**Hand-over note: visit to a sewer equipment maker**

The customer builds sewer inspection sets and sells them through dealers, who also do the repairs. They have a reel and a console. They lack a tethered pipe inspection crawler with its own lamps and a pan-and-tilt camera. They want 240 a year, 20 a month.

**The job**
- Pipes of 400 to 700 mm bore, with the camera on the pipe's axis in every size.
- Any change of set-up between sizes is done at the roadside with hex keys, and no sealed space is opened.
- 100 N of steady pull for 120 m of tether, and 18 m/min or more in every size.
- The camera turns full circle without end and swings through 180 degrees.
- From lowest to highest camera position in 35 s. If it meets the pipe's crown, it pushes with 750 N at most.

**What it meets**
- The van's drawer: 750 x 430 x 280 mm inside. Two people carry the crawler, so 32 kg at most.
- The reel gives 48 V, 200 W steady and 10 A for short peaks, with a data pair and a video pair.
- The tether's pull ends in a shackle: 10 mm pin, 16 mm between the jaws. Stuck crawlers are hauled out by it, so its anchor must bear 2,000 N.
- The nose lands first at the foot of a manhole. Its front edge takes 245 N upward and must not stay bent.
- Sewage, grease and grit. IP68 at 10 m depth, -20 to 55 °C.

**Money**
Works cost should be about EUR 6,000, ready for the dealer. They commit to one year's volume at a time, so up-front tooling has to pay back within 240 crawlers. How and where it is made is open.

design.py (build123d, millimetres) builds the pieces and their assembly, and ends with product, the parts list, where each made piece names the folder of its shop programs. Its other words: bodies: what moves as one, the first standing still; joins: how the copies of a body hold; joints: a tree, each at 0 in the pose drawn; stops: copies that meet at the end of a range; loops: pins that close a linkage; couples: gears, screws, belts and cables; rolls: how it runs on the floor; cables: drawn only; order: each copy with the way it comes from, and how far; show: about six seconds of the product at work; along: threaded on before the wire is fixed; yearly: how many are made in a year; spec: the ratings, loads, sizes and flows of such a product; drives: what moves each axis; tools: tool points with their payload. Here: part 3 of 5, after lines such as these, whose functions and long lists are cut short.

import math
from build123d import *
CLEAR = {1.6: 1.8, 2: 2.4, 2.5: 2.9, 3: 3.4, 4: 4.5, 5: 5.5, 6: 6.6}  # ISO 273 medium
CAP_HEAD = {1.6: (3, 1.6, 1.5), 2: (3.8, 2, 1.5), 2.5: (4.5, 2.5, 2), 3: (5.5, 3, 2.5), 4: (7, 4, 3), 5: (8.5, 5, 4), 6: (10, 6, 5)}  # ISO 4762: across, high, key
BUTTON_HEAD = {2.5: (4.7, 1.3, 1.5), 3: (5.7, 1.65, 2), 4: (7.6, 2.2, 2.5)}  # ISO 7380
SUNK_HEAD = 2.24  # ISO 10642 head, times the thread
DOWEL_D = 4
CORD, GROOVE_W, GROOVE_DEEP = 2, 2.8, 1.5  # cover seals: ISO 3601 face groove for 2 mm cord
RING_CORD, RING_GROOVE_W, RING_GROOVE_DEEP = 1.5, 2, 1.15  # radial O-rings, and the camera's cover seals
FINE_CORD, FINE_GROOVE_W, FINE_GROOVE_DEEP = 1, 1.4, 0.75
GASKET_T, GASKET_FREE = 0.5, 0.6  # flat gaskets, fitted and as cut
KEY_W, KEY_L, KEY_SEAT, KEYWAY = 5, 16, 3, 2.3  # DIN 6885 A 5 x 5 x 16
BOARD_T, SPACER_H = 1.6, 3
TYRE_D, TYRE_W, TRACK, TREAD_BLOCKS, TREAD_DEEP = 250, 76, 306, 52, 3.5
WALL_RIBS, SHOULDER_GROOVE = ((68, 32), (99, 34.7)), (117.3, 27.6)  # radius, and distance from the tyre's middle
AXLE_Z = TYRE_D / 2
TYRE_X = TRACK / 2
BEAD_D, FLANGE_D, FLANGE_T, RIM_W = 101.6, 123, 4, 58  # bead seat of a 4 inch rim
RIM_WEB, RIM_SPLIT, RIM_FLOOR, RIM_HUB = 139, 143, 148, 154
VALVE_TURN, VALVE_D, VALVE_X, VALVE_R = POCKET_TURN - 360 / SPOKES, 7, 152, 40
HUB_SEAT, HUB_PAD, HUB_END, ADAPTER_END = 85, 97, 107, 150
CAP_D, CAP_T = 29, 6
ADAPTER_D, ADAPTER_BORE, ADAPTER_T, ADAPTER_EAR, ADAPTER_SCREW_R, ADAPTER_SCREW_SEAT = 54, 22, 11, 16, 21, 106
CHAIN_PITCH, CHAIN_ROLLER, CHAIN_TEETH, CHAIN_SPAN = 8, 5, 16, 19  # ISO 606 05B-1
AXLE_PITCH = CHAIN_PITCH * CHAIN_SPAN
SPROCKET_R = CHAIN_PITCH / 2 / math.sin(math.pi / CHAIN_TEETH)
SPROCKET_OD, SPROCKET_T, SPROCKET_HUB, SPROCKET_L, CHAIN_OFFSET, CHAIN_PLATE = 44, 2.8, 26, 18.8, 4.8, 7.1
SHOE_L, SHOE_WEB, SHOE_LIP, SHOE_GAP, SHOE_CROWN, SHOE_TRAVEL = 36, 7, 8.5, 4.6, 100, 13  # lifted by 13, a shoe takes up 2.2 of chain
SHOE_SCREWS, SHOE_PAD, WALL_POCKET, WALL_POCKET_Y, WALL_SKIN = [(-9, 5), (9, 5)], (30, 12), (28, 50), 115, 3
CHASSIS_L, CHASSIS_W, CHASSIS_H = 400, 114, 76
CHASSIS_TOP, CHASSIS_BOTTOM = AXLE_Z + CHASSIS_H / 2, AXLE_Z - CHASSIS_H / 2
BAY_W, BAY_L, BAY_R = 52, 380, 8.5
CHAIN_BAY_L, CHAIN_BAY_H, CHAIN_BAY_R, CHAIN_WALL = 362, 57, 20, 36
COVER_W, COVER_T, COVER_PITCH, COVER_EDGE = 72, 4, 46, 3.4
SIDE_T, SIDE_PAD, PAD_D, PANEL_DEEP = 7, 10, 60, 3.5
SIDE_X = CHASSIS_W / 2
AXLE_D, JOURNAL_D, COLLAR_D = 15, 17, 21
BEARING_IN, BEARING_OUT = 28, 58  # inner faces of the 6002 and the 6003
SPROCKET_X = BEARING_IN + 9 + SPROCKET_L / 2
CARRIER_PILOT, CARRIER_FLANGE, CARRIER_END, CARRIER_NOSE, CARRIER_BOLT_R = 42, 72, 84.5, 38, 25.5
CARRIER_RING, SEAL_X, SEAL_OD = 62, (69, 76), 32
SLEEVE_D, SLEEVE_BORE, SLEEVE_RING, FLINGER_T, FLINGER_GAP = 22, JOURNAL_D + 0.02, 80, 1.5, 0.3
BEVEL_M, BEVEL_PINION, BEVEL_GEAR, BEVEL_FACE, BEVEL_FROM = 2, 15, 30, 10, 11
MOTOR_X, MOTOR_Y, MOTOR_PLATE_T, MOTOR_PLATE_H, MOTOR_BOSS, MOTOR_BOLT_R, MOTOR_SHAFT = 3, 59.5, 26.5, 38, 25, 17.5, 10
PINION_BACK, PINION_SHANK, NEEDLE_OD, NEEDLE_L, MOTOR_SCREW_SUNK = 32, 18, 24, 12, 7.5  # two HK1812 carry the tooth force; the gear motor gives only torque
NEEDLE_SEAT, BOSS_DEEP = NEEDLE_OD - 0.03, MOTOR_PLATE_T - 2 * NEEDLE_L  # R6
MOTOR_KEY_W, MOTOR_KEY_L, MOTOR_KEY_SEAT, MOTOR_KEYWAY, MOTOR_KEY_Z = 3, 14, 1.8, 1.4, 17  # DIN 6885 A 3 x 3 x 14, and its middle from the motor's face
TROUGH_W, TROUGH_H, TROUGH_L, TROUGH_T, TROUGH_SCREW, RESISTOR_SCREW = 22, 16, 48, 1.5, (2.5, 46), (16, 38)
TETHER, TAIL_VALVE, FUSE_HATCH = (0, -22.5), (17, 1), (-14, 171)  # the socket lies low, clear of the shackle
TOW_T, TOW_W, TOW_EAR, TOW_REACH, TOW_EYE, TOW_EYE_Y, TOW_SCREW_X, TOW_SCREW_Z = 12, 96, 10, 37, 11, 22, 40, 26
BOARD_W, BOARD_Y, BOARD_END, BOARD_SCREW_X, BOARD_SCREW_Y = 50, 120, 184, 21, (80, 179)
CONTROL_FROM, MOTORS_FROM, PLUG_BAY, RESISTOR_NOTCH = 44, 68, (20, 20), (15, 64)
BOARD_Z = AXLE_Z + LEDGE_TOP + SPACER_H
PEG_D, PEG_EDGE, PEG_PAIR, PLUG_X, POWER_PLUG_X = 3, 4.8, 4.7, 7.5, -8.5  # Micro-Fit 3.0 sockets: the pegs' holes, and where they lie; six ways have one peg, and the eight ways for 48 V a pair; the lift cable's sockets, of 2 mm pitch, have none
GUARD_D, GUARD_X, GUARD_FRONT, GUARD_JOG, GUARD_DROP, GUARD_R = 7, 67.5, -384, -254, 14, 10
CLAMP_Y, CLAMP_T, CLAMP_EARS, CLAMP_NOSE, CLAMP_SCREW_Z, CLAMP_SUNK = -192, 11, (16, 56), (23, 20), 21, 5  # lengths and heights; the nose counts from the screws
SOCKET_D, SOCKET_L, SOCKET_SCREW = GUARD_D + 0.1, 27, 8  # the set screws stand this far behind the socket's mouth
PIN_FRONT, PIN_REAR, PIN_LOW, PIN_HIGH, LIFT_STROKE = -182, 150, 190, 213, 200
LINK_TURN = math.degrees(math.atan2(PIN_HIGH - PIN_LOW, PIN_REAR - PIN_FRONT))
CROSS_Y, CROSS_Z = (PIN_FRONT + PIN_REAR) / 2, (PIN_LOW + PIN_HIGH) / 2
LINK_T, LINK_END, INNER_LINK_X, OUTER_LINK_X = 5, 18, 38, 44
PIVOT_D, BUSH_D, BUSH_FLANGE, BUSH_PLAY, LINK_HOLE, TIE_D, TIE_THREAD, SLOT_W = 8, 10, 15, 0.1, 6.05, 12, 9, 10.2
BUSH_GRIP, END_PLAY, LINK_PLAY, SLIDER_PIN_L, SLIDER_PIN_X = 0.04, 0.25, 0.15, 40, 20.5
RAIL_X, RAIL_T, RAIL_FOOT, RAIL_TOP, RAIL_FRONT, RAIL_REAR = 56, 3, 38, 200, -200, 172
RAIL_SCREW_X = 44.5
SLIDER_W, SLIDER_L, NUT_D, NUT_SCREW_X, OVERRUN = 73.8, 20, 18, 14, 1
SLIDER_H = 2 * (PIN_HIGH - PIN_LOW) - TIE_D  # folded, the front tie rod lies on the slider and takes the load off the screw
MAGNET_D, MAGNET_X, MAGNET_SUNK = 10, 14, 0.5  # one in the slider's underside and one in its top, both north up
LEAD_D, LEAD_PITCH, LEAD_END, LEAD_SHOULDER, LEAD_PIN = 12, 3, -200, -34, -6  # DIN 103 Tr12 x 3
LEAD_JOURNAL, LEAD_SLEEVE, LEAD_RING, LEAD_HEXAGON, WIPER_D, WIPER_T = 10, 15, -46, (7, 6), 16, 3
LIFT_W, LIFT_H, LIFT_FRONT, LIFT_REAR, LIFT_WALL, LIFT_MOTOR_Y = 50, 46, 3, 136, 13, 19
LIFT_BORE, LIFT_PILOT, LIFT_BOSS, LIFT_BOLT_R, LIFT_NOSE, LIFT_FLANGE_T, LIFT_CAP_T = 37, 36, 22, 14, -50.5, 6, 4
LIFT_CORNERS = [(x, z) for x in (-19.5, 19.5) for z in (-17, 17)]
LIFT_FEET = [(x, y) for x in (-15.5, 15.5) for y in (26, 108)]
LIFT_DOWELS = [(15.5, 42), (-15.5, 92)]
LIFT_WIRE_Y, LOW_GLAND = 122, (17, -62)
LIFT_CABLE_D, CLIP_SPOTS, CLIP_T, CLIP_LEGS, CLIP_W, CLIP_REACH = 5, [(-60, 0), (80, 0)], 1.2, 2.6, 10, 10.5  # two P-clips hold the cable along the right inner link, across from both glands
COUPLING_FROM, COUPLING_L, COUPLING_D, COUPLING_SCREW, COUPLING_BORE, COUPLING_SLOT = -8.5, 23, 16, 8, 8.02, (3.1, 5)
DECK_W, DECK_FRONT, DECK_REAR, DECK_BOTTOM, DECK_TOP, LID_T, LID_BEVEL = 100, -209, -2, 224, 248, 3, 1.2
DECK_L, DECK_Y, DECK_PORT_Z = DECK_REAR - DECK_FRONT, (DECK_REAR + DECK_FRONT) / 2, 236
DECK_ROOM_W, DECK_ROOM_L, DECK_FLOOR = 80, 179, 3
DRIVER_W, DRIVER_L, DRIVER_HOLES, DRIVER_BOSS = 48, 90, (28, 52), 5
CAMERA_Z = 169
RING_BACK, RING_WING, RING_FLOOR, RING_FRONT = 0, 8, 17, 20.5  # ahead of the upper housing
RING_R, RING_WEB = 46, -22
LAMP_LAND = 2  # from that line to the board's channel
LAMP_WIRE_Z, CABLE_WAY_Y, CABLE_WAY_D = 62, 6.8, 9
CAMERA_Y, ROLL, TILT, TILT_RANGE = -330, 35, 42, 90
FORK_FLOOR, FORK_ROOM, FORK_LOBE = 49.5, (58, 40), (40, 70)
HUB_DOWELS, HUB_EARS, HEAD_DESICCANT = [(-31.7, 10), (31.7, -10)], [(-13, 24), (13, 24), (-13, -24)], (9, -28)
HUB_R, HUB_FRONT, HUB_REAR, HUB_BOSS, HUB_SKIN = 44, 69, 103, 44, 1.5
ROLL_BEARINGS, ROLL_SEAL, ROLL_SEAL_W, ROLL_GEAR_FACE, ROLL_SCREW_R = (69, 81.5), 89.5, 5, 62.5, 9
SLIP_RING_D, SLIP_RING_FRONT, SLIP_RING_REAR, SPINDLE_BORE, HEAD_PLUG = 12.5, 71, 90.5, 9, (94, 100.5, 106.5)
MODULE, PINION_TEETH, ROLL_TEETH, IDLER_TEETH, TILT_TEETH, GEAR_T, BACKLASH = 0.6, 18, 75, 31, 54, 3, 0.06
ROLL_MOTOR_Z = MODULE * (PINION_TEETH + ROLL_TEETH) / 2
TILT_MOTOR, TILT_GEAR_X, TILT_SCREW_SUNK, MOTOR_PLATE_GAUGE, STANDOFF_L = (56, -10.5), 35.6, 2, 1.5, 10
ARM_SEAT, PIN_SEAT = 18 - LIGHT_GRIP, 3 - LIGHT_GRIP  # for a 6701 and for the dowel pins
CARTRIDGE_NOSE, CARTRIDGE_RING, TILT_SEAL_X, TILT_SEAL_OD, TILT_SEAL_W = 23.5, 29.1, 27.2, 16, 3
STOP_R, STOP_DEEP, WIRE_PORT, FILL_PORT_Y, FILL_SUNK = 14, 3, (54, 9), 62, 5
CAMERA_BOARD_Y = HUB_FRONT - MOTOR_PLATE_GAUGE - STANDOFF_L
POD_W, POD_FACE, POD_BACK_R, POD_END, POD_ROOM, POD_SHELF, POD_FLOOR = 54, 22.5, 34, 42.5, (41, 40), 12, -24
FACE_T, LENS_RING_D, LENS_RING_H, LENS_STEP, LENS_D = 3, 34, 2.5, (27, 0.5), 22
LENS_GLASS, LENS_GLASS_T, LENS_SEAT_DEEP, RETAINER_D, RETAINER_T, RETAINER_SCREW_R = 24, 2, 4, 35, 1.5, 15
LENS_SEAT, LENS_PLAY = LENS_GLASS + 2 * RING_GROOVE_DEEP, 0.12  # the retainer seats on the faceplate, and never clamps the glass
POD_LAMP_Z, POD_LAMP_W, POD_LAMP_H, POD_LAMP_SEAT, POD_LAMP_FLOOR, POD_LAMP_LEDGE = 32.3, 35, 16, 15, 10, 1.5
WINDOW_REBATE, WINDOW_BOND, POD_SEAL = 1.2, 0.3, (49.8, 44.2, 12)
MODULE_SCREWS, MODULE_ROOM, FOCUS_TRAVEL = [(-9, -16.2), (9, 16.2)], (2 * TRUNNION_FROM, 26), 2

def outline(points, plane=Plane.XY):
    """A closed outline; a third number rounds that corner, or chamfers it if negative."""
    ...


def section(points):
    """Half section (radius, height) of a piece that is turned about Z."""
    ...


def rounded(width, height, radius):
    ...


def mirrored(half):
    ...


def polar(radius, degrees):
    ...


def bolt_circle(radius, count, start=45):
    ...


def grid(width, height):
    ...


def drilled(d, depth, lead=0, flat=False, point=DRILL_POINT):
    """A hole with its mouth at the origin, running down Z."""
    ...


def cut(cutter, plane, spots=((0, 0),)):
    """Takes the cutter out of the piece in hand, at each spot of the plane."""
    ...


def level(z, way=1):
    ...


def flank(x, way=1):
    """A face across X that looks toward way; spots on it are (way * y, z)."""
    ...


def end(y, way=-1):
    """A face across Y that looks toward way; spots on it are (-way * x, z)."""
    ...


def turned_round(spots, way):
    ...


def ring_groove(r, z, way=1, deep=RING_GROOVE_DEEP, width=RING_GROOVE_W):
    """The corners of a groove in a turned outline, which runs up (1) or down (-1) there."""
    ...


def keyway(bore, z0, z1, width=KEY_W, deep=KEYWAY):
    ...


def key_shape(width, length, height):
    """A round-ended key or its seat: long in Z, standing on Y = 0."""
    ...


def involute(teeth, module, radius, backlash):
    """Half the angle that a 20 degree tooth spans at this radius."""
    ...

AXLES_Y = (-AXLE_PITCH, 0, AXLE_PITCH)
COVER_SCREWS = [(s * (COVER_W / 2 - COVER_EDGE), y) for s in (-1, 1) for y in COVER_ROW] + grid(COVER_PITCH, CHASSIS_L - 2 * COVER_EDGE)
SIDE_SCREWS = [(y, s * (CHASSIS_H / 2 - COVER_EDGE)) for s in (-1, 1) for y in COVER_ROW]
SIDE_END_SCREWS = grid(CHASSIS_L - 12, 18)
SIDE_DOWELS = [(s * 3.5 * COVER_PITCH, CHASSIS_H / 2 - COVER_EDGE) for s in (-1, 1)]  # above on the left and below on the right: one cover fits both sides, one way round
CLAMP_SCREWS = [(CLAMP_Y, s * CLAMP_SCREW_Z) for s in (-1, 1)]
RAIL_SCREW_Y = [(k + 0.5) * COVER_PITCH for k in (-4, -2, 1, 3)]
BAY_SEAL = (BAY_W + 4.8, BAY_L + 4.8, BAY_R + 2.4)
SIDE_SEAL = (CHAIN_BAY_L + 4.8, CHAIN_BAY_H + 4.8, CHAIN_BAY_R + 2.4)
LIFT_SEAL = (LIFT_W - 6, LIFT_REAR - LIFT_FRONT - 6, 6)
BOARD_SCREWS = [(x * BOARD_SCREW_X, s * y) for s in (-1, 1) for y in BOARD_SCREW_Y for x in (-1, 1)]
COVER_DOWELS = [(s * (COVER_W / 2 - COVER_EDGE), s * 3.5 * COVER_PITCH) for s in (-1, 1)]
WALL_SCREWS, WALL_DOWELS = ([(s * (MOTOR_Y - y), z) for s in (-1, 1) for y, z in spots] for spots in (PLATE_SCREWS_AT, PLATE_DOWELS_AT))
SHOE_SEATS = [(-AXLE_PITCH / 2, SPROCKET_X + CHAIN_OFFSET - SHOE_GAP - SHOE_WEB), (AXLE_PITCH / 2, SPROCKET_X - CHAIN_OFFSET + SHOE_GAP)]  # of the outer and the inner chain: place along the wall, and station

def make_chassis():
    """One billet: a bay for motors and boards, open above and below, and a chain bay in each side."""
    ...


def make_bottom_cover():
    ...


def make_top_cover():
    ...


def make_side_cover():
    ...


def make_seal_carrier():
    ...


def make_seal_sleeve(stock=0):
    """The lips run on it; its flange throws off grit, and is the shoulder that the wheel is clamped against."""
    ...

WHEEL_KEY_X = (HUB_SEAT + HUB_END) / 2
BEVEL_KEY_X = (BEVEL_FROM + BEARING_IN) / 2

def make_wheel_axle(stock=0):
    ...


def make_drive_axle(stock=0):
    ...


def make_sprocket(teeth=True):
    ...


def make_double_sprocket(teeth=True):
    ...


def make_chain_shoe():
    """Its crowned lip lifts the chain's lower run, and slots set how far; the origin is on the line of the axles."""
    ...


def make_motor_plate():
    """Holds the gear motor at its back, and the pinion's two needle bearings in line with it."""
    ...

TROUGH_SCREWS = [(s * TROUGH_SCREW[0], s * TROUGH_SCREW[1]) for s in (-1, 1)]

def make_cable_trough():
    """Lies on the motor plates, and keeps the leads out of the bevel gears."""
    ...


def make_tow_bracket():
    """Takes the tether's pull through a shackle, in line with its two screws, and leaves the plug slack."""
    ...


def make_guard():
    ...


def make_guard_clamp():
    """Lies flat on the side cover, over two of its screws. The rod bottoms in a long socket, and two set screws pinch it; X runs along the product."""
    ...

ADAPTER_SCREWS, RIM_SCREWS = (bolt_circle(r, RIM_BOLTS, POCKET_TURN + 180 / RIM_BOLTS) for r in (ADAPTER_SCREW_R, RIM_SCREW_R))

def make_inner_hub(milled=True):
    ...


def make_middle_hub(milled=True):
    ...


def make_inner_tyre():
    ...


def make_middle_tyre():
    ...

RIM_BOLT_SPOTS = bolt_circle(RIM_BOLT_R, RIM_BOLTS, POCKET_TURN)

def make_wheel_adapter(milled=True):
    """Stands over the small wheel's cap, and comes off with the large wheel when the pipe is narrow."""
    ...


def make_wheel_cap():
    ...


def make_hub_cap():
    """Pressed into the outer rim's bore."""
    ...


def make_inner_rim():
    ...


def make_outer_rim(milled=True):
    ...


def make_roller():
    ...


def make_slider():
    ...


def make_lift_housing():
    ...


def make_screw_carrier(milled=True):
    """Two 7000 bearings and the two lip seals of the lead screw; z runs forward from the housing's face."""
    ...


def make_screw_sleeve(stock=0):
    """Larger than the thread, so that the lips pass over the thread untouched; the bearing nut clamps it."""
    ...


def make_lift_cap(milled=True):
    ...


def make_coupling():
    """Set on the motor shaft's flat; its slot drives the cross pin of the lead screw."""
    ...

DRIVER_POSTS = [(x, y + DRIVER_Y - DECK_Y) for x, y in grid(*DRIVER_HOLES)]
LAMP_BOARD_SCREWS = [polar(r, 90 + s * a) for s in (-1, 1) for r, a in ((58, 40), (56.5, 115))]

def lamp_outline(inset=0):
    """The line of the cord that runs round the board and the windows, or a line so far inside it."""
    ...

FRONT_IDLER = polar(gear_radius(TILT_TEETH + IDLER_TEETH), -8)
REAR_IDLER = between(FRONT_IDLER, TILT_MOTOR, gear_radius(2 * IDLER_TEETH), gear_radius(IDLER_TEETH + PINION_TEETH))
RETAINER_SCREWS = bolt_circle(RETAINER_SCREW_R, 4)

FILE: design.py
def make_lens_retainer():
    """Holds the window against the water's pressure, and closes the groove of its O-ring."""
    spigot, nose = (LENS_SEAT - 0.1) / 2, LENS_SEAT_DEEP - LENS_GLASS_T - LENS_PLAY
    with BuildPart() as retainer:
        revolve(section([(LENS_D / 2, -RETAINER_T), (RETAINER_D / 2, -RETAINER_T), (RETAINER_D / 2, 0), (spigot, 0), (spigot, nose, -0.2), (LENS_D / 2, nose)]), Axis.Z)
        cut(drilled(CLEAR[2], RETAINER_T), Plane.XY, RETAINER_SCREWS)
    return retainer.part


POD_WINDOW_TOP = (10.3, 3.6)  # height at the lens's side and at the pod's end


def make_pod_window():
    with BuildPart() as window:
        half, x = POD_LAMP_H / 2, POD_LAMP_W / 2 - WINDOW_REBATE
        extrude(outline(rounded(POD_LAMP_W, POD_LAMP_H, 6)), POD_FACE - POD_LAMP_SEAT, dir=(0, 0, 1))
        extrude(outline(mirrored([(x, WINDOW_REBATE - half, 6 - WINDOW_REBATE), (x, half - WINDOW_REBATE, 6 - WINDOW_REBATE)])), POD_WINDOW_TOP[0], dir=(0, 0, 1))
        extrude(outline([(-half, 0), (half, 0), (half, POD_WINDOW_TOP[1]), (-2, POD_WINDOW_TOP[0]), (-half, POD_WINDOW_TOP[0])], flank(-POD_LAMP_W)), 2 * POD_LAMP_W, dir=(1, 0, 0), mode=Mode.INTERSECT)
    return window.part


# ================================================================ circuit boards
def board(face, holes=()):
    with BuildPart() as bare:
        extrude(face, BOARD_T, dir=(0, 0, 1))
        for d, spots in holes:
            cut(drilled(d, BOARD_T), level(BOARD_T), spots)
    return bare.part


PLUG_MOUTH = BOARD_END - PLUG_BAY[1]
PEG_Y = PLUG_MOUTH - PEG_EDGE - BOARD_Y
POWER_PEGS_X = [POWER_PLUG_X + s * PEG_PAIR / 2 for s in (-1, 1)]
CONTROL_PEGS = [(s * PEG_PAIR / 2, PEG_Y) for s in (-1, 1)] + [(x, CONTROL_FROM + PEG_EDGE - BOARD_Y) for x in POWER_PEGS_X]  # two for the tether, two for the motor board
MOTOR_PEGS = [(0, -PEG_Y)] + [(x, BOARD_Y - MOTORS_FROM - PEG_EDGE) for x in POWER_PEGS_X + [PLUG_X]]  # left motor, two for the control board, right motor


def chassis_board(way, inner_end, pegs):
    """The outer end is notched, so that its plug has room before the bay's wall."""
    corners = mirrored([(BOARD_W / 2, BOARD_END, 3), (PLUG_BAY[0] / 2, BOARD_END, 1), (PLUG_BAY[0] / 2, PLUG_MOUTH, 1.2)]) + inner_end
    holes = [(x, y - way * BOARD_Y) for x, y in BOARD_SCREWS if way * y > 0]
    return board(outline([(way * x, way * (y - BOARD_Y), r) for x, y, r in corners]), [(3.2, holes), (PEG_D, pegs)])


def make_control_board():
    x, y = RESISTOR_NOTCH
    return chassis_board(1, [(-BOARD_W / 2, CONTROL_FROM, 3), (x, CONTROL_FROM, 1), (x, y, 1.2), (BOARD_W / 2, y, 1)], CONTROL_PEGS)


def make_motor_board():
    return chassis_board(-1, [(s * BOARD_W / 2, MOTORS_FROM, 3) for s in (-1, 1)], MOTOR_PEGS)


def make_lamp_driver_board():
    return board(outline(rounded(DRIVER_W, DRIVER_L, 3)), [(2.7, grid(*DRIVER_HOLES))])


def make_lamp_board():
    return board(lamp_outline(LAMP_LAND + 0.5), [(2.7, LAMP_BOARD_SCREWS)])


def make_camera_board():
    """Notched for the tilt motor."""
    upper = [(27, 18, 3), (18.5, 18, 1), (18.5, 33, 6)]
    lower = [(-27, -18, 3), (-18.5, -18, 1), (-18.5, -33, 6), (18.5, -33, 6), (18.5, -16.5, 1), (-5, -16.5, 1.2), (-5, -4.8, 1.2), (27, -4.8, 2)]
    return board(outline(mirrored(upper) + lower), [(2.2, HUB_EARS), (5.1, [(0, 0)])])


def make_pod_lamp_board():
    return board(outline(rounded(POD_LAMP_W - 4, POD_LAMP_H - 4, 4)))


# ================================================================ bought parts
UP = (Align.CENTER, Align.CENTER, Align.MIN)


def turned(points):
    with BuildPart() as part:
        revolve(section(points), Axis.Z)
    return part.part


def sleeve(bore, outside, length):
    return turned([(bore / 2, 0), (outside / 2, 0), (outside / 2, length), (bore / 2, length)])


def hexagon(across, z, height, mode=Mode.ADD):
    extrude(outline(bolt_circle(across / math.sqrt(3), 6, 0), level(z)), height, dir=(0, 0, 1), mode=mode)


def screw(m, length, head, top, key):
    with BuildPart() as part:
        revolve(section([(0, -length), (m / 2, -length, -0.1 * m), *head, (0, top)]), Axis.Z)
        hexagon(key, top - 0.5 * m, m, Mode.SUBTRACT)
    return part.part


def cap_screw(m, length):
    d, k, key = CAP_HEAD[m]
    return screw(m, length, [(m / 2, 0), (d / 2, 0), (d / 2, k, -0.1 * k)], k, key)


def button_screw(m, length):
    d, k, key = BUTTON_HEAD[m]
    return screw(m, length, [(m / 2, 0), (d / 2, 0), (d / 2, 0.15 * k), (0.42 * d, 0.6 * k), (0.26 * d, k)], k, key)


def sunk_screw(m, length):
    return screw(m, length, [(m / 2, (1 - SUNK_HEAD) * m / 2), (SUNK_HEAD * m / 2, 0)], 0, 0.62 * m)


def pan_screw(length):
    """ISO 7045 M2.5, with its cross recess."""
    with BuildPart() as part:
        revolve(section([(0, -length), (1.25, -length, -0.3), (1.25, 0), (2.5, 0), (2.5, 0.95), (1.45, 2.1), (0, 2.1)]), Axis.Z)
        for turn in (0, 90):
            extrude(Rot(0, 0, turn) * outline(mirrored([(0.5, 0.7), (1.35, 2.1)]), end(0)), 0.3, both=True, mode=Mode.SUBTRACT)
    return part.part


def set_screw(m, length):
    return screw(m, length, [(m / 2, 0)], 0, m / 2)


def shoulder_screw(length):
    top = length + 0.2
    return screw(6, 11, [(3, 0), (PIVOT_D / 2 - 0.01, 0), (PIVOT_D / 2 - 0.01, top), (6.5, top), (6.5, top + 5.5, -0.5)], top + 5.5, 4)


def lock_nut(m, across, height, total):
    edge = 0.12 * height
    with BuildPart() as nut:
        hexagon(across, 0, total)
        revolve(section([(m / 2, 0), (across / 2, 0), (0.58 * across, edge), (0.58 * across, height - edge), (across / 2, height), (0.47 * across, height), (0.47 * across, total, -0.07 * across), (m / 2, total)]),
                Axis.Z, mode=Mode.INTERSECT)
    return nut.part


def plain_nut(m, across, height):
    with BuildPart() as nut:
        hexagon(across, 0, height)
        revolve(section([(m / 2, 0), (0.58 * across, 0, -0.07 * across), (0.58 * across, height, -0.07 * across), (m / 2, height)]), Axis.Z, mode=Mode.INTERSECT)
    return nut.part


def dowel(d, length):
    return turned([(0, 0), (d / 2, 0, -0.1 * d), (d / 2, length, -0.1 * d), (0, length)])

def bearing(bore, outside, width):
    """Its inner and its outer ring."""
    race = bore + 0.32 * (outside - bore)
    return sleeve(bore, race, width), turned([(race / 2 + 0.3, 0), (outside / 2, 0, -0.3), (outside / 2, width, -0.3), (race / 2 + 0.3, width)])


def lip_seal(shaft, outside, width=7):
    r, h = shaft / 2, (outside - shaft) / 2
    k = min(h / 5, 1)  # a slim seal's lip and case are thinner
    return turned([(r + 1.5 * k, 0), (r + h, 0, -0.5 * k), (r + h, width, -0.5 * k), (r + 0.74 * h, width), (r + 0.74 * h, 2 * k), (r + 2.1 * k, 2 * k), (r + 2.1 * k, width - 0.4 * k),
                   (r + 1.5 * k, width - 0.4 * k), (r - 0.15, width - 2 * k), (r + 1.4 * k, 2 * k)])


def o_ring(bore, cord=RING_CORD):
    with BuildPart() as ring:
        Torus((bore + cord) / 2, cord / 2)
    return ring.part


def laid_cord(face, cord, deep):
    """As it lies in its groove round this face; the groove's mouth is at z = 0."""
    path = face.outer_wire().moved(Pos(0, 0, cord / 2 - deep))
    with BuildPart() as seal:
        with BuildSketch(Plane(path @ 0, z_dir=path % 0)):
            Circle(cord / 2)
        sweep(path=path)
    return seal.part


def cord_seal(width, height, radius, cord=CORD, deep=GROOVE_DEEP):
    return laid_cord(outline(rounded(width, height, radius)), cord, deep)


def disc_spring(outside, bore, gauge, fitted):
    """Its inner edge lies under z = 0; the outer one presses 0.2 further than it sits."""
    return turned([(bore / 2, 0), (bore / 2, -gauge), (outside / 2, -fitted - 0.2), (outside / 2, gauge - fitted - 0.2)])


def circlip(bore, outside, thick):
    with BuildPart() as clip:
        revolve(section([(bore / 2, 0), (outside / 2, 0), (outside / 2, thick), (bore / 2, thick)]), Axis.Z)
        Box(outside, 0.2 * bore, 2 * thick, align=(Align.MIN, Align.CENTER, Align.CENTER), mode=Mode.SUBTRACT)
    return clip.part


def parallel_key(width, length):
    with BuildPart() as key:
        add(key_shape(width, length, width))
    return key.part


def make_chain():
    pins = [(k * CHAIN_PITCH, s * SPROCKET_R) for s in (1, -1) for k in range(1, CHAIN_SPAN)]
    pins += [(x + u, v) for x, s in ((0, 1), (AXLE_PITCH, -1)) for u, v in (polar(SPROCKET_R, 90 + s * k * 360 / CHAIN_TEETH) for k in range(CHAIN_TEETH // 2 + 1))]
    with BuildPart() as chain:
        with BuildSketch(level(1.5), level(-3.2)), Locations((AXLE_PITCH / 2, 0)):  # the plates
            SlotCenterToCenter(AXLE_PITCH, 2 * SPROCKET_R + CHAIN_PLATE)
            SlotCenterToCenter(AXLE_PITCH, 2 * SPROCKET_R - CHAIN_PLATE, mode=Mode.SUBTRACT)
        extrude(amount=1.7)
        add([Solid.make_cylinder(CHAIN_ROLLER / 2, 4, Plane((x, y, -2))) for x, y in pins])
    return chain.part


def bevel(teeth, mate, body, turn):
    """Straight bevel teeth on a body, with the cones' apex at the origin."""
    cone, delta = BEVEL_M * math.hypot(teeth, mate) / 2, math.atan2(teeth, mate)
    along, out, toe = Vector(math.sin(delta), 0, math.cos(delta)), Vector(math.cos(delta), 0, -math.sin(delta)), 1 - BEVEL_FACE / cone
    back = cone * math.tan(delta)
    side = [polar(back + h * BEVEL_M, involute(2 * back / BEVEL_M, BEVEL_M, back + h * BEVEL_M, 0.15)) for h in (-1.6, -0.5, 0.25, 1)]
    heel = [along * cone + out * (x - back) + Vector(0, s * y, 0) for s in (1, -1) for x, y in side[::s]]
    tooth = Solid.make_loft([Wire.make_polygon([p * f for p in heel]) for f in (toe, 1)], ruled=True)
    root = along * cone - out * (1.25 * BEVEL_M)
    revolve(section([body[0], *((root.X * f, root.Z * f) for f in (toe - 0.01, 1.01)), *body[1:]]), Axis.Z)
    add([tooth.rotate(Axis.Z, turn + k * 360 / teeth) for k in range(teeth)])


def make_bevel_gear():
    front, back = BEVEL_FROM - MOTOR_X, BEARING_IN - MOTOR_X
    with BuildPart() as gear:
        bevel(BEVEL_GEAR, BEVEL_PINION, [(12, front), (27, 21), (13, 21), (13, back - 0.6), (10.2, back - 0.6), (10.2, back), (AXLE_D / 2, back), (AXLE_D / 2, front)], 180 / BEVEL_GEAR)
        add(keyway(AXLE_D, 0, back), mode=Mode.SUBTRACT)
    return gear.part


def make_bevel_pinion():
    shank, tail = (PINION_SHANK - 0.01) / 2, MOTOR_Y - BOSS_DEEP
    with BuildPart() as pinion:
        bevel(BEVEL_PINION, BEVEL_GEAR, [(MOTOR_SHAFT / 2 + 0.02, 22), (12.5, PINION_BACK), (shank, PINION_BACK), (shank, tail, -0.8), (MOTOR_SHAFT / 2 + 0.02, tail)], 0)
        add(keyway(MOTOR_SHAFT, 0, tail, MOTOR_KEY_W, MOTOR_KEYWAY), mode=Mode.SUBTRACT)
    return pinion.part


def make_brake_resistor():
    """TO-220, with its tab's hole at the origin and its leads toward +Y."""
    with BuildPart() as resistor:
        extrude(outline([(-2.8, 0), (12.2, 0), (12.2, 4.5), (3.4, 4.5), (3.4, 1.3), (-2.8, 1.3)], flank(-5.1)), 10.2, dir=(1, 0, 0))
        cut(drilled(3.6, 1.3), level(1.3))
    return resistor.part


def gear_motor(d, gears, can, encoder, boss, bolts, m, shaft, reach, keyed=False):
    """Case and output shaft of a planetary gear motor; the front face is at z = 0, the flat or key seat looks to +Y."""
    with BuildPart() as case:
        back = -gears - can
        revolve(section([(shaft / 2 + 0.05, 2), (boss / 2, 2), (boss / 2, 0), (d / 2, 0, -0.5), (d / 2, -gears), (d / 2 - 0.3, -gears), (d / 2 - 0.3, back, -1), (0.38 * d, back),
                         (0.38 * d, back - encoder, -1), (0, back - encoder), (0, -10), (shaft / 2 + 1.1, -10), (shaft / 2 + 1.1, -7), (shaft / 2 + 0.05, -7)]), Axis.Z)
        cut(drilled(m, 8, flat=True), Plane.XY, bolt_circle(bolts, 4))
    with BuildPart() as output:
        revolve(section([(0, -9.9), (shaft / 2 + 1, -9.9), (shaft / 2 + 1, -7.05), (shaft / 2, -7.05), (shaft / 2, reach, -0.5), (0, reach)]), Axis.Z)
        if keyed:
            cut(key_shape(MOTOR_KEY_W, MOTOR_KEY_L, MOTOR_KEY_W), Plane.XY, [(0, shaft / 2 - MOTOR_KEY_SEAT, MOTOR_KEY_Z)])
        else:
            with Locations((0, shaft - 1, 5)):
                Box(shaft, shaft, reach, align=UP, mode=Mode.SUBTRACT)
    return case.part, output.part


def micro_motor():
    """N20 with encoder: case and output shaft."""
    with BuildPart() as case:
        with Locations((0, 0, -9)):
            Box(12, 10, 9, align=UP)
        with BuildSketch(level(-9)):
            Circle(6)
            Rectangle(13, 10, mode=Mode.INTERSECT)
        extrude(amount=-17)
        with Locations((0, 0, -27)):
            Box(12, 10, 1, align=UP)
        revolve(section([(0, -32), (3.8, -32), (3.8, -27), (2, -27), (2, 0.8), (1.53, 0.8), (1.53, -4), (0, -4)]), Axis.Z)
        cut(drilled(3.06, 4, flat=True), Plane.XY)
        cut(drilled(1.6, 2.2, flat=True), Plane.XY, [(-4.5, 0), (4.5, 0)])
    with BuildPart() as output:
        revolve(section([(0, -3.9), (1.5, -3.9), (1.5, 10, -0.3), (0, 10)]), Axis.Z)
        with Locations((2, 0, 2)):
            Box(2, 3, 8, align=UP, mode=Mode.SUBTRACT)
    return case.part, output.part


def make_lead_screw():
    """A spanner on its hexagon winds the lift when there is no power."""
    # the thread, drawn plain, ends 10 before the sleeve
    r, journal = LEAD_JOURNAL / 2, LEAD_SHOULDER + 15.8
    with BuildPart() as spindle:
        revolve(section([(0, LEAD_END), (LEAD_D / 2, LEAD_END, -1.5), (LEAD_D / 2, LIFT_NOSE), (r, LIFT_NOSE), *ring_groove(r, LEAD_RING, deep=FINE_GROOVE_DEEP, width=FINE_GROOVE_W), (r, journal),
                         (4, journal), (4, LEAD_PIN - 3), (3.2, LEAD_PIN - 3), (3.2, LEAD_PIN + 3), (0, LEAD_PIN + 3)]), Axis.Z)
        hexagon(LEAD_HEXAGON[0], LEAD_END - LEAD_HEXAGON[1], LEAD_HEXAGON[1])
        cut(drilled(PIN_SEAT, 8), flank(4), [(0, LEAD_PIN)])
    return spindle.part


def make_lead_nut():
    with BuildPart() as nut:
        extrude(outline(rounded(38, 22, 8)), 4, dir=(0, 0, 1))
        revolve(section([(0, 0), (NUT_D / 2, 0), (NUT_D / 2, -SLIDER_L, -0.5), (0, -SLIDER_L)]), Axis.Z)
        cut(drilled(LEAD_D + 0.1, 30), level(4))
        for face in (level(4), level(-SLIDER_L, -1)):
            cut(drilled(WIPER_D, WIPER_T, flat=True), face)
        cut(drilled(CLEAR[4], 4, flat=True), level(4), [(s * NUT_SCREW_X, 0) for s in (-1, 1)])
    return nut.part


def fitting(thread, length, across, collar, body):
    """Screws into a wall: a thread below z = 0, a hexagon, and the turned outline above it."""
    with BuildPart() as part:
        hexagon(across, 0, collar)
        revolve(section([(0, -length), (thread / 2, -length, -0.5), (thread / 2, collar), *body]), Axis.Z)
    return part.part


def make_gland(thread):
    with BuildPart() as gland:
        add(fitting(12, thread, 15, 3.5, [(6, 5.5), (7.4, 5.5), (7.4, 22, 4), (0, 22)]))
        hexagon(15, 5.5, 10.5)
        cut(drilled(LIFT_CABLE_D + 0.1, 22 + thread), level(22))
    return gland.part


def make_cable_clip():
    """Lies on z = 0; the cable runs along Y, and the screw is at +X."""
    loop, bend, tip = (LIFT_CABLE_D + CLIP_T) / 2, 1 + CLIP_T / 2, CLIP_REACH + CLIP_W / 2
    centre, upper = loop + CLIP_T / 2, CLIP_LEGS - CLIP_T / 2
    fall = math.degrees(math.asin((centre - upper - bend) / (loop + bend)))
    knee = polar(loop + bend, fall)[0]
    with BuildPart() as clip:
        with BuildLine(Plane.XZ) as path:
            Line((tip, CLIP_T / 2), (0, CLIP_T / 2))
            CenterArc((0, centre), loop, -90, -270 - fall)
            CenterArc((knee, upper + bend), bend, 180 - fall, 90 + fall)
            Line((knee, upper), (tip, upper))
        with BuildSketch(Plane((tip, 0, CLIP_T / 2), x_dir=(0, 1, 0), z_dir=(-1, 0, 0))):
            Rectangle(CLIP_W, CLIP_T)
        sweep(path=path.line)
        cut(drilled(4.4, CLIP_LEGS + 1), level(CLIP_LEGS), [(CLIP_REACH, 0)])
        fillet(clip.edges().filter_by(Axis.Z).group_by(Axis.X)[-1], 0.4 * CLIP_W)
    return clip.part


def make_grommet():
    return turned([(2.5, -1), (5.5, -1), (5.5, 0), (4.1, 0), (4.1, 8.5, -0.5), (2.5, 8.5)])


def make_fill_valve():
    return fitting(10, 7, 12, 4, [(4.5, 4), (4.5, 13, -1), (0, 13)])


def make_camera_fill_valve():
    """Its core lies in the long shank, so that cap and hexagon stay within the barrel."""
    return fitting(6, 12, 8, 1.8, [(2.5, 1.8), (2.5, FILL_SUNK - 0.2, -0.5), (0, FILL_SUNK - 0.2)])


def blanking_plug(thread, length):
    with BuildPart() as plug:
        revolve(section([(0, -length), (thread / 2, -length, -0.5), (thread / 2, 0), (thread / 2 + 2, 0), (thread / 2 + 2, 3, -0.8), (0, 3)]), Axis.Z)
        hexagon(thread / 2, -1, 4, Mode.SUBTRACT)
    return plug.part


def make_tether_socket():
    return fitting(20, 10, 27, 5, [(12, 5), (12, 27, -1), (9, 27), (9, 14), (0, 14)])


def rod(d, length, edge=0.2):
    return turned([(0, 0), (d / 2, 0, -edge), (d / 2, length, -edge), (0, length)])


def make_standoff():
    with BuildPart() as standoff:
        add(fitting(2, 5, 3.5, STANDOFF_L, [(0, STANDOFF_L)]))
        cut(drilled(2, 5), level(STANDOFF_L))
    return standoff.part


def slip_ring():
    """Stator and rotor, at their stations on the spindle."""
    front, r = SLIP_RING_FRONT, SLIP_RING_D / 2
    return (turned([(2.55, front), (r, front), (r, SLIP_RING_REAR), (0, SLIP_RING_REAR), (0, front + 15), (2.55, front + 15)]),
            turned([(0, CAMERA_BOARD_Y - BOARD_T), (2.5, CAMERA_BOARD_Y - BOARD_T), (2.5, front + 14.9), (0, front + 14.9)]))


def camera_module():
    """The block with its carrier board at z = 0, and the lens that it focuses."""
    with BuildPart() as block:
        extrude(outline(rounded(30, 38, 4)), 2, dir=(0, 0, 1))
        extrude(outline(rounded(21, 21, 2)), 32, dir=(0, 0, -1))
        revolve(section([(0, 2), (10, 2), (10, 8), (0, 8)]), Axis.Z)
        cut(drilled(16.1, 18, flat=True), level(8))
        cut(drilled(CLEAR[2.5], 2, flat=True), level(2), MODULE_SCREWS)
    return block.part, turned([(0, -10), (8, -10), (8, 10), (6.5, 10), (6, 9), (0, 9.8)])


def make_desiccant():
    with BuildPart() as bag:
        extrude(outline(rounded(40, 26, 4)), 6, dir=(0, 0, 1))
    return bag.part


def make_tyre():
    """Turf tread: two rows of broad blocks, and a row of grooved shoulder blocks on each side; two ribs run round each wall."""
    bead, step, r = RIM_W / 2 - FLANGE_T, 360 / TREAD_BLOCKS, TYRE_D / 2
    half = math.pi * r / TREAD_BLOCKS - 1.3
    wall = [(BEAD_D / 2, bead), (FLANGE_D / 2 + 0.3, bead), (FLANGE_D / 2 + 0.3, RIM_W / 2), (66, RIM_W / 2 + 3), (92, TYRE_W / 2 + 1.8, 35), (116, 26.5, 22)]
    lining = [(BEAD_D / 2, bead - 5), (FLANGE_D / 2 + 3, bead - 4, 8), (90, TYRE_W / 2 - 2.5, 22), (112, 23.5, 18)]
    both = lambda points, middle: [*points, middle, *((x, -z, *rest) for x, z, *rest in points[::-1])]
    crown = both(wall, (r + 1.7 - TREAD_DEEP, 0, 55))
    with BuildPart() as casing:
        revolve(section(crown + both(lining, (r - 5.5, 0, 50))[::-1]), Axis.Z)
        for radius, z in WALL_RIBS:
            with Locations((0, 0, z), (0, 0, -z)):
                Torus(radius, 1.2)
    with BuildPart() as tread:
        revolve(section(both([(103, 20), (103, TYRE_W / 2 - 0.7), (118.6, 30, 18)], (r + 2.3, 0, 58))), Axis.Z)
        revolve(section(crown), Axis.Z, mode=Mode.SUBTRACT)
        with Locations((0, 0, SHOULDER_GROOVE[1]), (0, 0, -SHOULDER_GROOVE[1])):
            Torus(SHOULDER_GROOVE[0], 1.5, mode=Mode.SUBTRACT)
    broad = [(-half, 0.7), (half, 0.7), (half, 9), (half - 2.5, 16.5), (-half - 2.5, 16.5), (-half, 9)]
    shoulder = [(-half, 19), (half, 19), (half - 1, TYRE_W), (1 - half, TYRE_W)]
    blocks = [(tread.part & Solid.extrude(outline([(y, s * z) for y, z in shape], flank(-100, -1)), (-30, 0, 0))).solid().rotate(Axis.Z, turn) for s in (1, -1) for shape, turn in ((broad, 0), (shoulder, step / 3))]
    return Part(Compound([casing.part.solid(), *(block.moved(Rot(0, 0, k * step)) for block in blocks for k in range(TREAD_BLOCKS))]).wrapped)


def make_inner_tube():
    with BuildPart() as tube:
        for inset, mode in ((0, Mode.ADD), (1.2, Mode.SUBTRACT)):
            half = [(BEAD_D / 2 + 0.2 + inset, 19.5 - inset, 5), (FLANGE_D / 2 + 3.5, 20.5 - inset, 8), (90, 35 - inset, 22), (111.5 - inset, 23 - inset, 18)]
            revolve(section([*half, (119 - inset, 0, 50), *((r, -z, c) for r, z, c in half[::-1])]), Axis.Z, mode=mode)
        z = VALVE_X - TYRE_X
        with BuildLine() as stem:
            FilletPolyline((BEAD_D / 2 + 1, 0, z), (VALVE_R, 0, z), (VALVE_R, 0, z + 20), radius=5)
        with BuildSketch(Plane((BEAD_D / 2 + 1, 0, z), z_dir=(1, 0, 0))):
            Circle(VALVE_D / 2)
        sweep(path=stem.line)
    return tube.part


# ================================================================ where everything stands
def at(plane, spots=((0, 0),), frame=Location()):
    return [frame * plane.location * Pos(*spot) for spot in spots]


def each(places, *offsets):
    return [place * offset for place in places for offset in offsets]


def lifted(*heights):
    return [Pos(0, 0, z) for z in heights]


SIDES = (1, -1)  # left, right
FLIP, ALONG_Y = Rot(0, 180, 0), Rot(-90, 0, 0)
BODY = Pos(0, 0, AXLE_Z)
AXLES = [Pos(0, y, AXLE_Z) * flank(0, s).location for s in SIDES for y in AXLES_Y]  # z runs out along the axle
CORNERS, MIDDLES = [AXLES[k] for k in (0, 2, 3, 5)], [AXLES[1], AXLES[4]]
MOTORS = each(MIDDLES, Pos(-MOTOR_Y, 0, MOTOR_X) * Rot(0, 90, 0))
PINIONS = each(MIDDLES, Pos(0, 0, MOTOR_X) * Rot(0, -90, 0))
SHOES = each(MIDDLES, Pos(SHOE_SEATS[0][0], 0, SHOE_SEATS[0][1] + SHOE_WEB), Pos(SHOE_SEATS[1][0], 0, SHOE_SEATS[1][1]) * FLIP)
SHOE_FACES = each(MIDDLES, *(Pos(along + u, z, seat + SHOE_WEB) for along, seat in SHOE_SEATS for u, z in SHOE_SCREWS))
PLATE_TOP = BODY * Pos(0, 0, MOTOR_PLATE_H / 2)
LIFT = Pos(0, 0, PIN_LOW)
LEAD_AXIS = LIFT * ALONG_Y
CARRIER, LIFT_CAP = LIFT * end(LIFT_FRONT).location, LIFT * end(LIFT_REAR, 1).location
LIFT_MOTOR = LIFT * end(LIFT_MOTOR_Y).location
SLIDER = Pos(0, PIN_FRONT, PIN_LOW)
INNER_LINK = Pos(0, CROSS_Y, CROSS_Z) * Rot(LINK_TURN, 0, 0)
CLIPS = at(flank(-INNER_LINK_X), CLIP_SPOTS, INNER_LINK)
DECK = Pos(0, DECK_Y, DECK_BOTTOM)
RING = Pos(0, DECK_FRONT, CAMERA_Z)
LAMP_COVER = RING * end(-RING_FRONT).location
SPINDLE = Pos(0, CAMERA_Y, CAMERA_Z) * ALONG_Y
CAMERA = Pos(0, CAMERA_Y, CAMERA_Z) * Rot(0, ROLL, 0)
POD = CAMERA * Rot(-TILT, 0, 0)
FACEPLATE = POD * end(-POD_FACE).location
RETAINER_BACK = FACEPLATE * level(-RETAINER_T, -1).location
ROLL_MOTOR = CAMERA * end(HUB_FRONT).location * Pos(0, ROLL_MOTOR_Z)
TILT_DRIVE = CAMERA * flank(FORK_ROOM[0] / 2).location * Pos(*TILT_MOTOR)
TRUNNIONS = [POD * flank(0, s).location for s in SIDES]
ARMS = [CAMERA * flank(0, s).location for s in SIDES]
TAIL = BODY * end(CHASSIS_L / 2, 1).location


def pivots(y, z, x):
    """Both ends of a pivot, looking outward from x."""
    return [Pos(0, y, z) * flank(s * x, s).location for s in SIDES]


def side_faces(x, frame=Location()):
    """Faces on the left and right whose X is the product's y."""
    return [frame * Plane((s * x, 0, 0), x_dir=(0, 1, 0), z_dir=(s, 0, 0)).location for s in SIDES]


def plates(x, thick):
    """A flat piece drawn in y and z, standing on each side from x outward."""
    return [flank(x).location, flank(-x - thick).location]


def on_sides(x, spots, frame=Location()):
    return [place for s in SIDES for place in at(flank(s * x, s), turned_round(spots, s), frame)]


def meshed(turn, teeth, mate, a, b):
    """How far the gear at b is turned, to mesh with the one at a."""
    line = math.degrees(math.atan2(b[1] - a[1], b[0] - a[0]))
    return line + 180 + 180 / mate + (line - turn) * teeth / mate


FRONT_IDLER_TURN = meshed(-TILT, TILT_TEETH, IDLER_TEETH, (0, 0), FRONT_IDLER)
REAR_IDLER_TURN = meshed(FRONT_IDLER_TURN, IDLER_TEETH, IDLER_TEETH, FRONT_IDLER, REAR_IDLER)
TILT_PINION_TURN = meshed(REAR_IDLER_TURN, IDLER_TEETH, PINION_TEETH, REAR_IDLER, TILT_MOTOR)
ROLL_PINION = polar(ROLL_MOTOR_Z, ROLL - 90)
TILT_GEARS = CAMERA * flank(TILT_GEAR_X).location
LINK_FACE, INNER_FACE = OUTER_LINK_X + LINK_T, INNER_LINK_X + LINK_T
COVER_FACE = SIDE_X + SIDE_T
CLAMPS = each(side_faces(COVER_FACE, BODY), Pos(CLAMP_Y, 0))
GASKET_SUNK = Pos(0, 0, (GASKET_T - GASKET_FREE) / 2)

PLACES = {
    "Axle seal": each(AXLES, Pos(0, 0, SEAL_X[0] + 7) * FLIP, Pos(0, 0, SEAL_X[1])),  # back to back: one lip holds the gas in, the other keeps the water out
    "Sprocket": [axle * Pos(0, 0, SPROCKET_X) * turn for axle, turn in zip(CORNERS, (FLIP, Location(), Location(), FLIP))],
    "Chain": each(MIDDLES, Pos(0, 0, SPROCKET_X + CHAIN_OFFSET) * Rot(0, 0, 180), Pos(0, 0, SPROCKET_X - CHAIN_OFFSET)),
    "Key": [axle * Pos(0, AXLE_D / 2 - KEY_SEAT, x) for x in (SPROCKET_X, WHEEL_KEY_X) for axle in AXLES],
    "Carrier screw": each(AXLES, *at(level(CARRIER_FLANGE), bolt_circle(CARRIER_BOLT_R, 4))),
    "Motor screw": each(MOTORS, *at(level(MOTOR_PLATE_T - MOTOR_SCREW_SUNK), bolt_circle(MOTOR_BOLT_R, 4))),
    "Motor plate screw": on_sides(CHAIN_WALL, WALL_SCREWS[:2], BODY) + on_sides(CHAIN_WALL, WALL_SCREWS[2:], BODY),
    "Motor plate dowel": on_sides(BAY_W / 2 - 6, WALL_DOWELS[:2], BODY) + on_sides(BAY_W / 2 - 6, WALL_DOWELS[2:], BODY),
    "Side cover screw": on_sides(COVER_FACE, SIDE_SCREWS + SIDE_END_SCREWS, BODY),
    "Cover screw": [p for s in SIDES for p in at(level(s * (CHASSIS_H / 2 + COVER_T), s), COVER_SCREWS, BODY)] + at(level(LIFT_CAP_T), LIFT_CORNERS, LIFT_CAP),
    "Rim bolt": each(CORNERS, *at(level(RIM_FLOOR), RIM_BOLT_SPOTS)),
    "Rail screw": [p for s in SIDES for p in at(level(CHASSIS_TOP + RAIL_T), [(s * RAIL_SCREW_X, y) for y in RAIL_SCREW_Y])],
    "Pivot bush": pivots(PIN_REAR, PIN_LOW, RAIL_X) + pivots(PIN_REAR, PIN_HIGH, DECK_W / 2),
    "Link bush": pivots(CROSS_Y, CROSS_Z, OUTER_LINK_X) + pivots(PIN_FRONT, PIN_LOW, INNER_LINK_X) + pivots(PIN_FRONT, PIN_HIGH, DECK_W / 2),
    "Long pivot screw": pivots(PIN_REAR, PIN_LOW, LINK_FACE) + pivots(PIN_REAR, PIN_HIGH, INNER_FACE),
    "Short pivot screw": pivots(PIN_FRONT, PIN_HIGH, LINK_FACE) + pivots(CROSS_Y, CROSS_Z, INNER_FACE),
    "Fill valve": [TAIL * Pos(*TAIL_VALVE), RING * Pos(0, -CABLE_WAY_Y, RING_WEB) * FLIP],
    "Screw seal": each([LEAD_AXIS * Pos(0, 0, LEAD_SHOULDER - 9)], Location(), FLIP),  # back to back, as on the axles
    "Roll seal": each([SPINDLE * Pos(0, 0, ROLL_SEAL + ROLL_SEAL_W)], FLIP, Location()),
    "Tilt seal": each(each(ARMS, *lifted(TILT_SEAL_X)), FLIP, Location()),
    "Clamp set screw": each(CLAMPS, *(Pos(SOCKET_SCREW - CLAMP_NOSE[0], 0, CLAMP_T / 2) * end(s * (GUARD_D / 2 + 6), s).location for s in SIDES)),
    "Cover dowel": at(level(CHASSIS_TOP - 6), COVER_DOWELS) + at(level(CHASSIS_TOP), LIFT_DOWELS),
    "Pinion": [SPINDLE * Pos(*ROLL_PINION, ROLL_GEAR_FACE) * Rot(0, 0, meshed(0, ROLL_TEETH, PINION_TEETH, (0, 0), ROLL_PINION)), TILT_GEARS * Pos(*TILT_MOTOR) * Rot(0, 0, TILT_PINION_TURN)],
    "Idler": [TILT_GEARS * Pos(*FRONT_IDLER) * Rot(0, 0, FRONT_IDLER_TURN), TILT_GEARS * Pos(*REAR_IDLER) * Rot(0, 0, REAR_IDLER_TURN)],
    "Pod lamp": [POD * end(0).location * Rot(0, 0, turn) * Pos(0, POD_LAMP_Z) for turn in (0, 180)],
    "Small board screw": at(level(DECK_FLOOR + DRIVER_BOSS + BOARD_T), DRIVER_POSTS, DECK) + at(end(-RING_FLOOR - BOARD_T), LAMP_BOARD_SCREWS, RING) + at(end(-POD_SHELF - 2), MODULE_SCREWS, POD),
}


def copies(places, piece):
    return [place * piece for place in places]


if __name__ == "__main__":
    inner_6002, outer_6002 = bearing(15, 32, 9)
    inner_6003, outer_6003 = bearing(17, 35, 10)
    inner_7000, outer_7000 = bearing(LEAD_JOURNAL, 26, 8)
    inner_6805, outer_6805 = bearing(25, 37, 7)
    inner_6701, outer_6701 = bearing(12, 18, 4)
    drive_motor, drive_shaft = gear_motor(42, 48, 62, 12, MOTOR_BOSS, MOTOR_BOLT_R, 4, MOTOR_SHAFT, 27, keyed=True)
    lift_motor, lift_shaft = gear_motor(36, 39.5, 57, 14, LIFT_BOSS, LIFT_BOLT_R, 3, 8, 20)
    small_motor, small_shaft = micro_motor()
    slip_stator, slip_rotor = slip_ring()
    module_block, module_lens = camera_module()
    assembly = Compound(children=[
        BODY * make_chassis(),  # Chassis-1
        Pos(0, 0, CHASSIS_TOP) * make_top_cover(),  # Top cover-1
        Pos(0, 0, CHASSIS_BOTTOM - COVER_T) * make_bottom_cover(),  # Bottom cover-1
        *copies(side_faces(SIDE_X, BODY), make_side_cover()),  # Side cover
        *copies([BODY * level(s * CHASSIS_H / 2, s).location for s in SIDES], cord_seal(*BAY_SEAL)),  # Cover O-ring
        *copies([BODY * flank(s * SIDE_X, s).location for s in SIDES], cord_seal(*SIDE_SEAL)),  # Side O-ring
        *copies(PLACES["Cover screw"], button_screw(3, 10)),  # Cover screw
        *copies(PLACES["Side cover screw"], button_screw(3, 14)),  # Side cover screw
        *copies(each(side_faces(SIDE_X - 7, BODY), *at(Plane.XY, SIDE_DOWELS)), dowel(3, 12)),  # Side dowel
        *copies(PLACES["Cover dowel"], dowel(3, 10)),  # Cover dowel
        *copies(AXLES, make_seal_carrier()),  # Seal carrier
        *copies(each(AXLES, *lifted(CARRIER_RING)), o_ring(39.5)),  # Carrier O-ring
        *copies(PLACES["Carrier screw"], button_screw(4, 10)),  # Carrier screw
        *copies(PLACES["Axle seal"], lip_seal(SLEEVE_D, SEAL_OD)),  # Axle seal
        *copies(AXLES, make_seal_sleeve()),  # Seal sleeve
        *copies(each(AXLES, *lifted(SLEEVE_RING)), o_ring(JOURNAL_D)),  # Sleeve O-ring
        *copies(each(AXLES, *lifted(BEARING_IN)), outer_6002),  # Wall bearing outer ring
        *copies(each(AXLES, *lifted(BEARING_IN)), inner_6002),  # Wall bearing inner ring
        *copies(each(AXLES, *lifted(BEARING_OUT)), outer_6003),  # Carrier bearing outer ring
        *copies(each(AXLES, *lifted(BEARING_OUT)), inner_6003),  # Carrier bearing inner ring
        *copies(CORNERS, make_wheel_axle()),  # Wheel axle
        *copies(MIDDLES, make_drive_axle()),  # Drive axle
        *copies(PLACES["Key"], parallel_key(KEY_W, KEY_L)),  # Key
        *copies(PLACES["Sprocket"], make_sprocket()),  # Sprocket
        *copies(each(MIDDLES, *lifted(SPROCKET_X)), make_double_sprocket()),  # Double sprocket
        *copies(PLACES["Chain"], make_chain()),  # Chain
        *copies(SHOES, make_chain_shoe()),  # Chain shoe
        *copies(SHOE_FACES, sleeve(4.3, 9, 0.8)),  # Shoe washer
        *copies(each(SHOE_FACES, *lifted(0.8)), button_screw(4, 16)),  # Shoe screw
        *copies(each(MIDDLES, *lifted(MOTOR_X)), make_bevel_gear()),  # Bevel gear
        *copies(each(MIDDLES, Pos(0, AXLE_D / 2 - KEY_SEAT, BEVEL_KEY_X)), parallel_key(KEY_W, KEY_L)),  # Bevel key
        *copies(each(MIDDLES, *lifted(BEVEL_FROM - 1.05)), circlip(14.3, 20, 1)),  # Axle circlip
        *copies(PINIONS, make_bevel_pinion()),  # Bevel pinion
        *copies(each(PINIONS, *lifted(PINION_BACK)), sleeve(PINION_SHANK + 0.2, 26, 1)),  # Thrust washer
        *copies(each(MOTORS, *lifted(BOSS_DEEP + NEEDLE_L, BOSS_DEEP)), sleeve(PINION_SHANK + 0.02, NEEDLE_OD, NEEDLE_L)),  # Pinion bearing
        *copies(each(MOTORS, Pos(0, MOTOR_SHAFT / 2 - MOTOR_KEY_SEAT, MOTOR_KEY_Z)), parallel_key(MOTOR_KEY_W, MOTOR_KEY_L)),  # Motor key
        LIFT * Pos(0, COUPLING_SCREW, COUPLING_D / 2) * set_screw(4, 5),  # Shaft set screw-1
        *copies(MOTORS, drive_motor),  # Drive motor
        *copies(MOTORS, drive_shaft),  # Drive motor shaft
        *copies(each(MOTORS, Pos(MOTOR_X, 0)), make_motor_plate()),  # Motor plate

        *copies(PLACES["Motor screw"], cap_screw(4, 25)),  # Motor screw
        *copies(PLACES["Motor plate screw"], sunk_screw(4, 16)),  # Motor plate screw
        *copies(PLACES["Motor plate dowel"], dowel(DOWEL_D, 20)),  # Motor plate dowel
        PLATE_TOP * make_cable_trough(),  # Cable trough-1
        PLATE_TOP * Pos(*RESISTOR_SCREW) * make_brake_resistor(),  # Brake resistor-1
        *copies(at(level(TROUGH_T), TROUGH_SCREWS, PLATE_TOP) + at(level(1.3), [RESISTOR_SCREW], PLATE_TOP), button_screw(3, 6)),  # Trough screw
        Pos(0, BOARD_Y, BOARD_Z) * make_control_board(),  # Control board-1
        Pos(0, -BOARD_Y, BOARD_Z) * make_motor_board(),  # Motor board-1
        *copies(at(level(BOARD_Z - SPACER_H), BOARD_SCREWS), sleeve(3.2, 6, SPACER_H)),  # Board spacer
        *copies(at(level(BOARD_Z + BOARD_T), BOARD_SCREWS), button_screw(3, 10)),  # Board screw
        *copies([Pos(0, BOARD_Y, CHASSIS_BOTTOM), DECK * Pos(-18, 66, DECK_FLOOR)], make_desiccant()),  # Desiccant
        TAIL * Pos(*TETHER) * make_tether_socket(),  # Tether socket-1
        Pos(*FUSE_HATCH, CHASSIS_TOP + COVER_T) * blanking_plug(16, 5),  # Fuse hatch plug-1
        *copies(PLACES["Fill valve"], make_fill_valve()),  # Fill valve
        BODY * Pos(0, CHASSIS_L / 2, TOW_SCREW_Z - TOW_T / 2) * make_tow_bracket(),  # Tow bracket-1
        *copies(at(level(TOW_EAR), [(s * TOW_SCREW_X, TOW_SCREW_Z) for s in SIDES], TAIL), cap_screw(6, 20)),  # Tow screw
        BODY * make_guard(),  # Guard-1
        *copies(CLAMPS, make_guard_clamp()),  # Guard clamp
        *copies(on_sides(COVER_FACE + CLAMP_T - CLAMP_SUNK, CLAMP_SCREWS, BODY), cap_screw(5, 25)),  # Clamp screw
        *copies(PLACES["Clamp set screw"], set_screw(5, 6)),  # Clamp set screw
        *copies(CORNERS, make_inner_hub()),  # Inner wheel hub
        *copies(CORNERS, make_inner_tyre()),  # Inner wheel tyre
        *copies(MIDDLES, make_middle_hub()),  # Middle wheel hub
        *copies(MIDDLES, make_middle_tyre()),  # Middle wheel tyre
        *copies(CORNERS, make_wheel_adapter()),  # Wheel adapter
        *copies(each(CORNERS, *at(level(ADAPTER_SCREW_SEAT), ADAPTER_SCREWS)), cap_screw(5, 20)),  # Adapter screw
        *copies(CORNERS, make_inner_rim()),  # Inner rim
        *copies(CORNERS, make_outer_rim()),  # Outer rim
        *copies(each(CORNERS, *lifted(TYRE_X)), make_tyre()),  # Tyre
        *copies(each(CORNERS, Pos(0, 0, TYRE_X) * Rot(0, 0, VALVE_TURN)), make_inner_tube()),  # Inner tube
        *copies(PLACES["Rim bolt"], cap_screw(6, 20)),  # Rim bolt
        *copies(each(each(CORNERS, *at(level(RIM_WEB), RIM_SCREWS)), FLIP), sunk_screw(5, 10)),  # Rim screw
        *copies(each(CORNERS, *lifted(RIM_HUB)), make_hub_cap()),  # Hub cap
        *copies(each(AXLES, *lifted(HUB_END)), make_wheel_cap()),  # Wheel cap
        *copies(each(AXLES, *lifted(HUB_END + CAP_T)), sunk_screw(6, 20)),  # Wheel screw
        LIFT * make_lift_housing(),  # Lift housing-1
        Pos(0, (LIFT_FRONT + LIFT_REAR) / 2, PIN_LOW - LIFT_H / 2) * FLIP * cord_seal(*LIFT_SEAL),  # Lift housing O-ring-1
        *copies(at(level(CHASSIS_TOP, -1), [(x, -y) for x, y in LIFT_FEET]), button_screw(4, 10)),  # Lift housing screw
        Pos(0, LIFT_WIRE_Y, CHASSIS_TOP) * make_grommet(),  # Grommet-1
        LIFT_MOTOR * lift_motor,  # Lift motor-1
        LIFT_MOTOR * lift_shaft,  # Lift motor shaft-1
        *copies(at(end(LIFT_WALL), bolt_circle(LIFT_BOLT_R, 4), LIFT) + at(level(LIFT_FLANGE_T), LIFT_CORNERS, CARRIER), cap_screw(3, 12)),  # Lift drive screw
        Pos(0, COUPLING_FROM, PIN_LOW) * end(0, 1).location * make_coupling(),  # Coupling-1
        CARRIER * make_screw_carrier(),  # Screw carrier-1
        CARRIER * Pos(0, 0, -3) * o_ring(33.5),  # Screw carrier O-ring-1
        LIFT_CAP * make_lift_cap(),  # Lift cap-1
        LIFT_CAP * Pos(0, 0, -2.5) * o_ring(34.5),  # Lift cap O-ring-1
        LEAD_AXIS * make_lead_screw(),  # Lead screw-1
        *copies(each([LEAD_AXIS], *lifted(LEAD_SHOULDER, LEAD_SHOULDER + 8)), outer_7000),  # Screw bearing outer ring
        *copies(each([LEAD_AXIS], *lifted(LEAD_SHOULDER, LEAD_SHOULDER + 8)), inner_7000),  # Screw bearing inner ring
        LEAD_AXIS * Pos(0, 0, LEAD_SHOULDER + 16) * lock_nut(8, 13, 6.8, 9.2),  # Bearing nut-1
        LEAD_AXIS * Pos(0, 0, LEAD_SHOULDER + 16.05) * circlip(22, 27.2, 1.2),  # Bearing circlip-1
        *copies(PLACES["Screw seal"], lip_seal(LEAD_SLEEVE, 26)),  # Screw seal
        LEAD_AXIS * make_screw_sleeve(),  # Screw sleeve-1
        LEAD_AXIS * Pos(0, 0, LEAD_RING) * o_ring(8.5, FINE_CORD),  # Screw sleeve O-ring-1
        LIFT * Pos(0, LEAD_PIN) * flank(-7).location * dowel(3, 14),  # Cross pin-1
        SLIDER * make_slider(),  # Slider-1
        SLIDER * end(-SLIDER_L / 2).location * make_lead_nut(),  # Lead nut-1
        *copies(each([SLIDER * ALONG_Y], *lifted(-SLIDER_L / 2 - 4, SLIDER_L / 2 - WIPER_T)), sleeve(LEAD_D, WIPER_D + 0.04, WIPER_T)),  # Thread wiper
        *copies([SLIDER * level(s * (MAGNET_SUNK - SLIDER_H / 2), s).location * Pos(MAGNET_X, 0) for s in SIDES], rod(MAGNET_D, MAGNET_D)),  # Slider magnet
        *copies(at(end(-SLIDER_L / 2 - 4), [(s * NUT_SCREW_X, 0) for s in SIDES], SLIDER), button_screw(4, 10)),  # Lead nut screw
        *copies(pivots(PIN_FRONT, PIN_LOW, SLIDER_PIN_X), dowel(PIVOT_D, SLIDER_PIN_L)),  # Slider pin
        *copies(pivots(PIN_FRONT, PIN_LOW, RAIL_X - END_PLAY), make_roller()),  # Roller
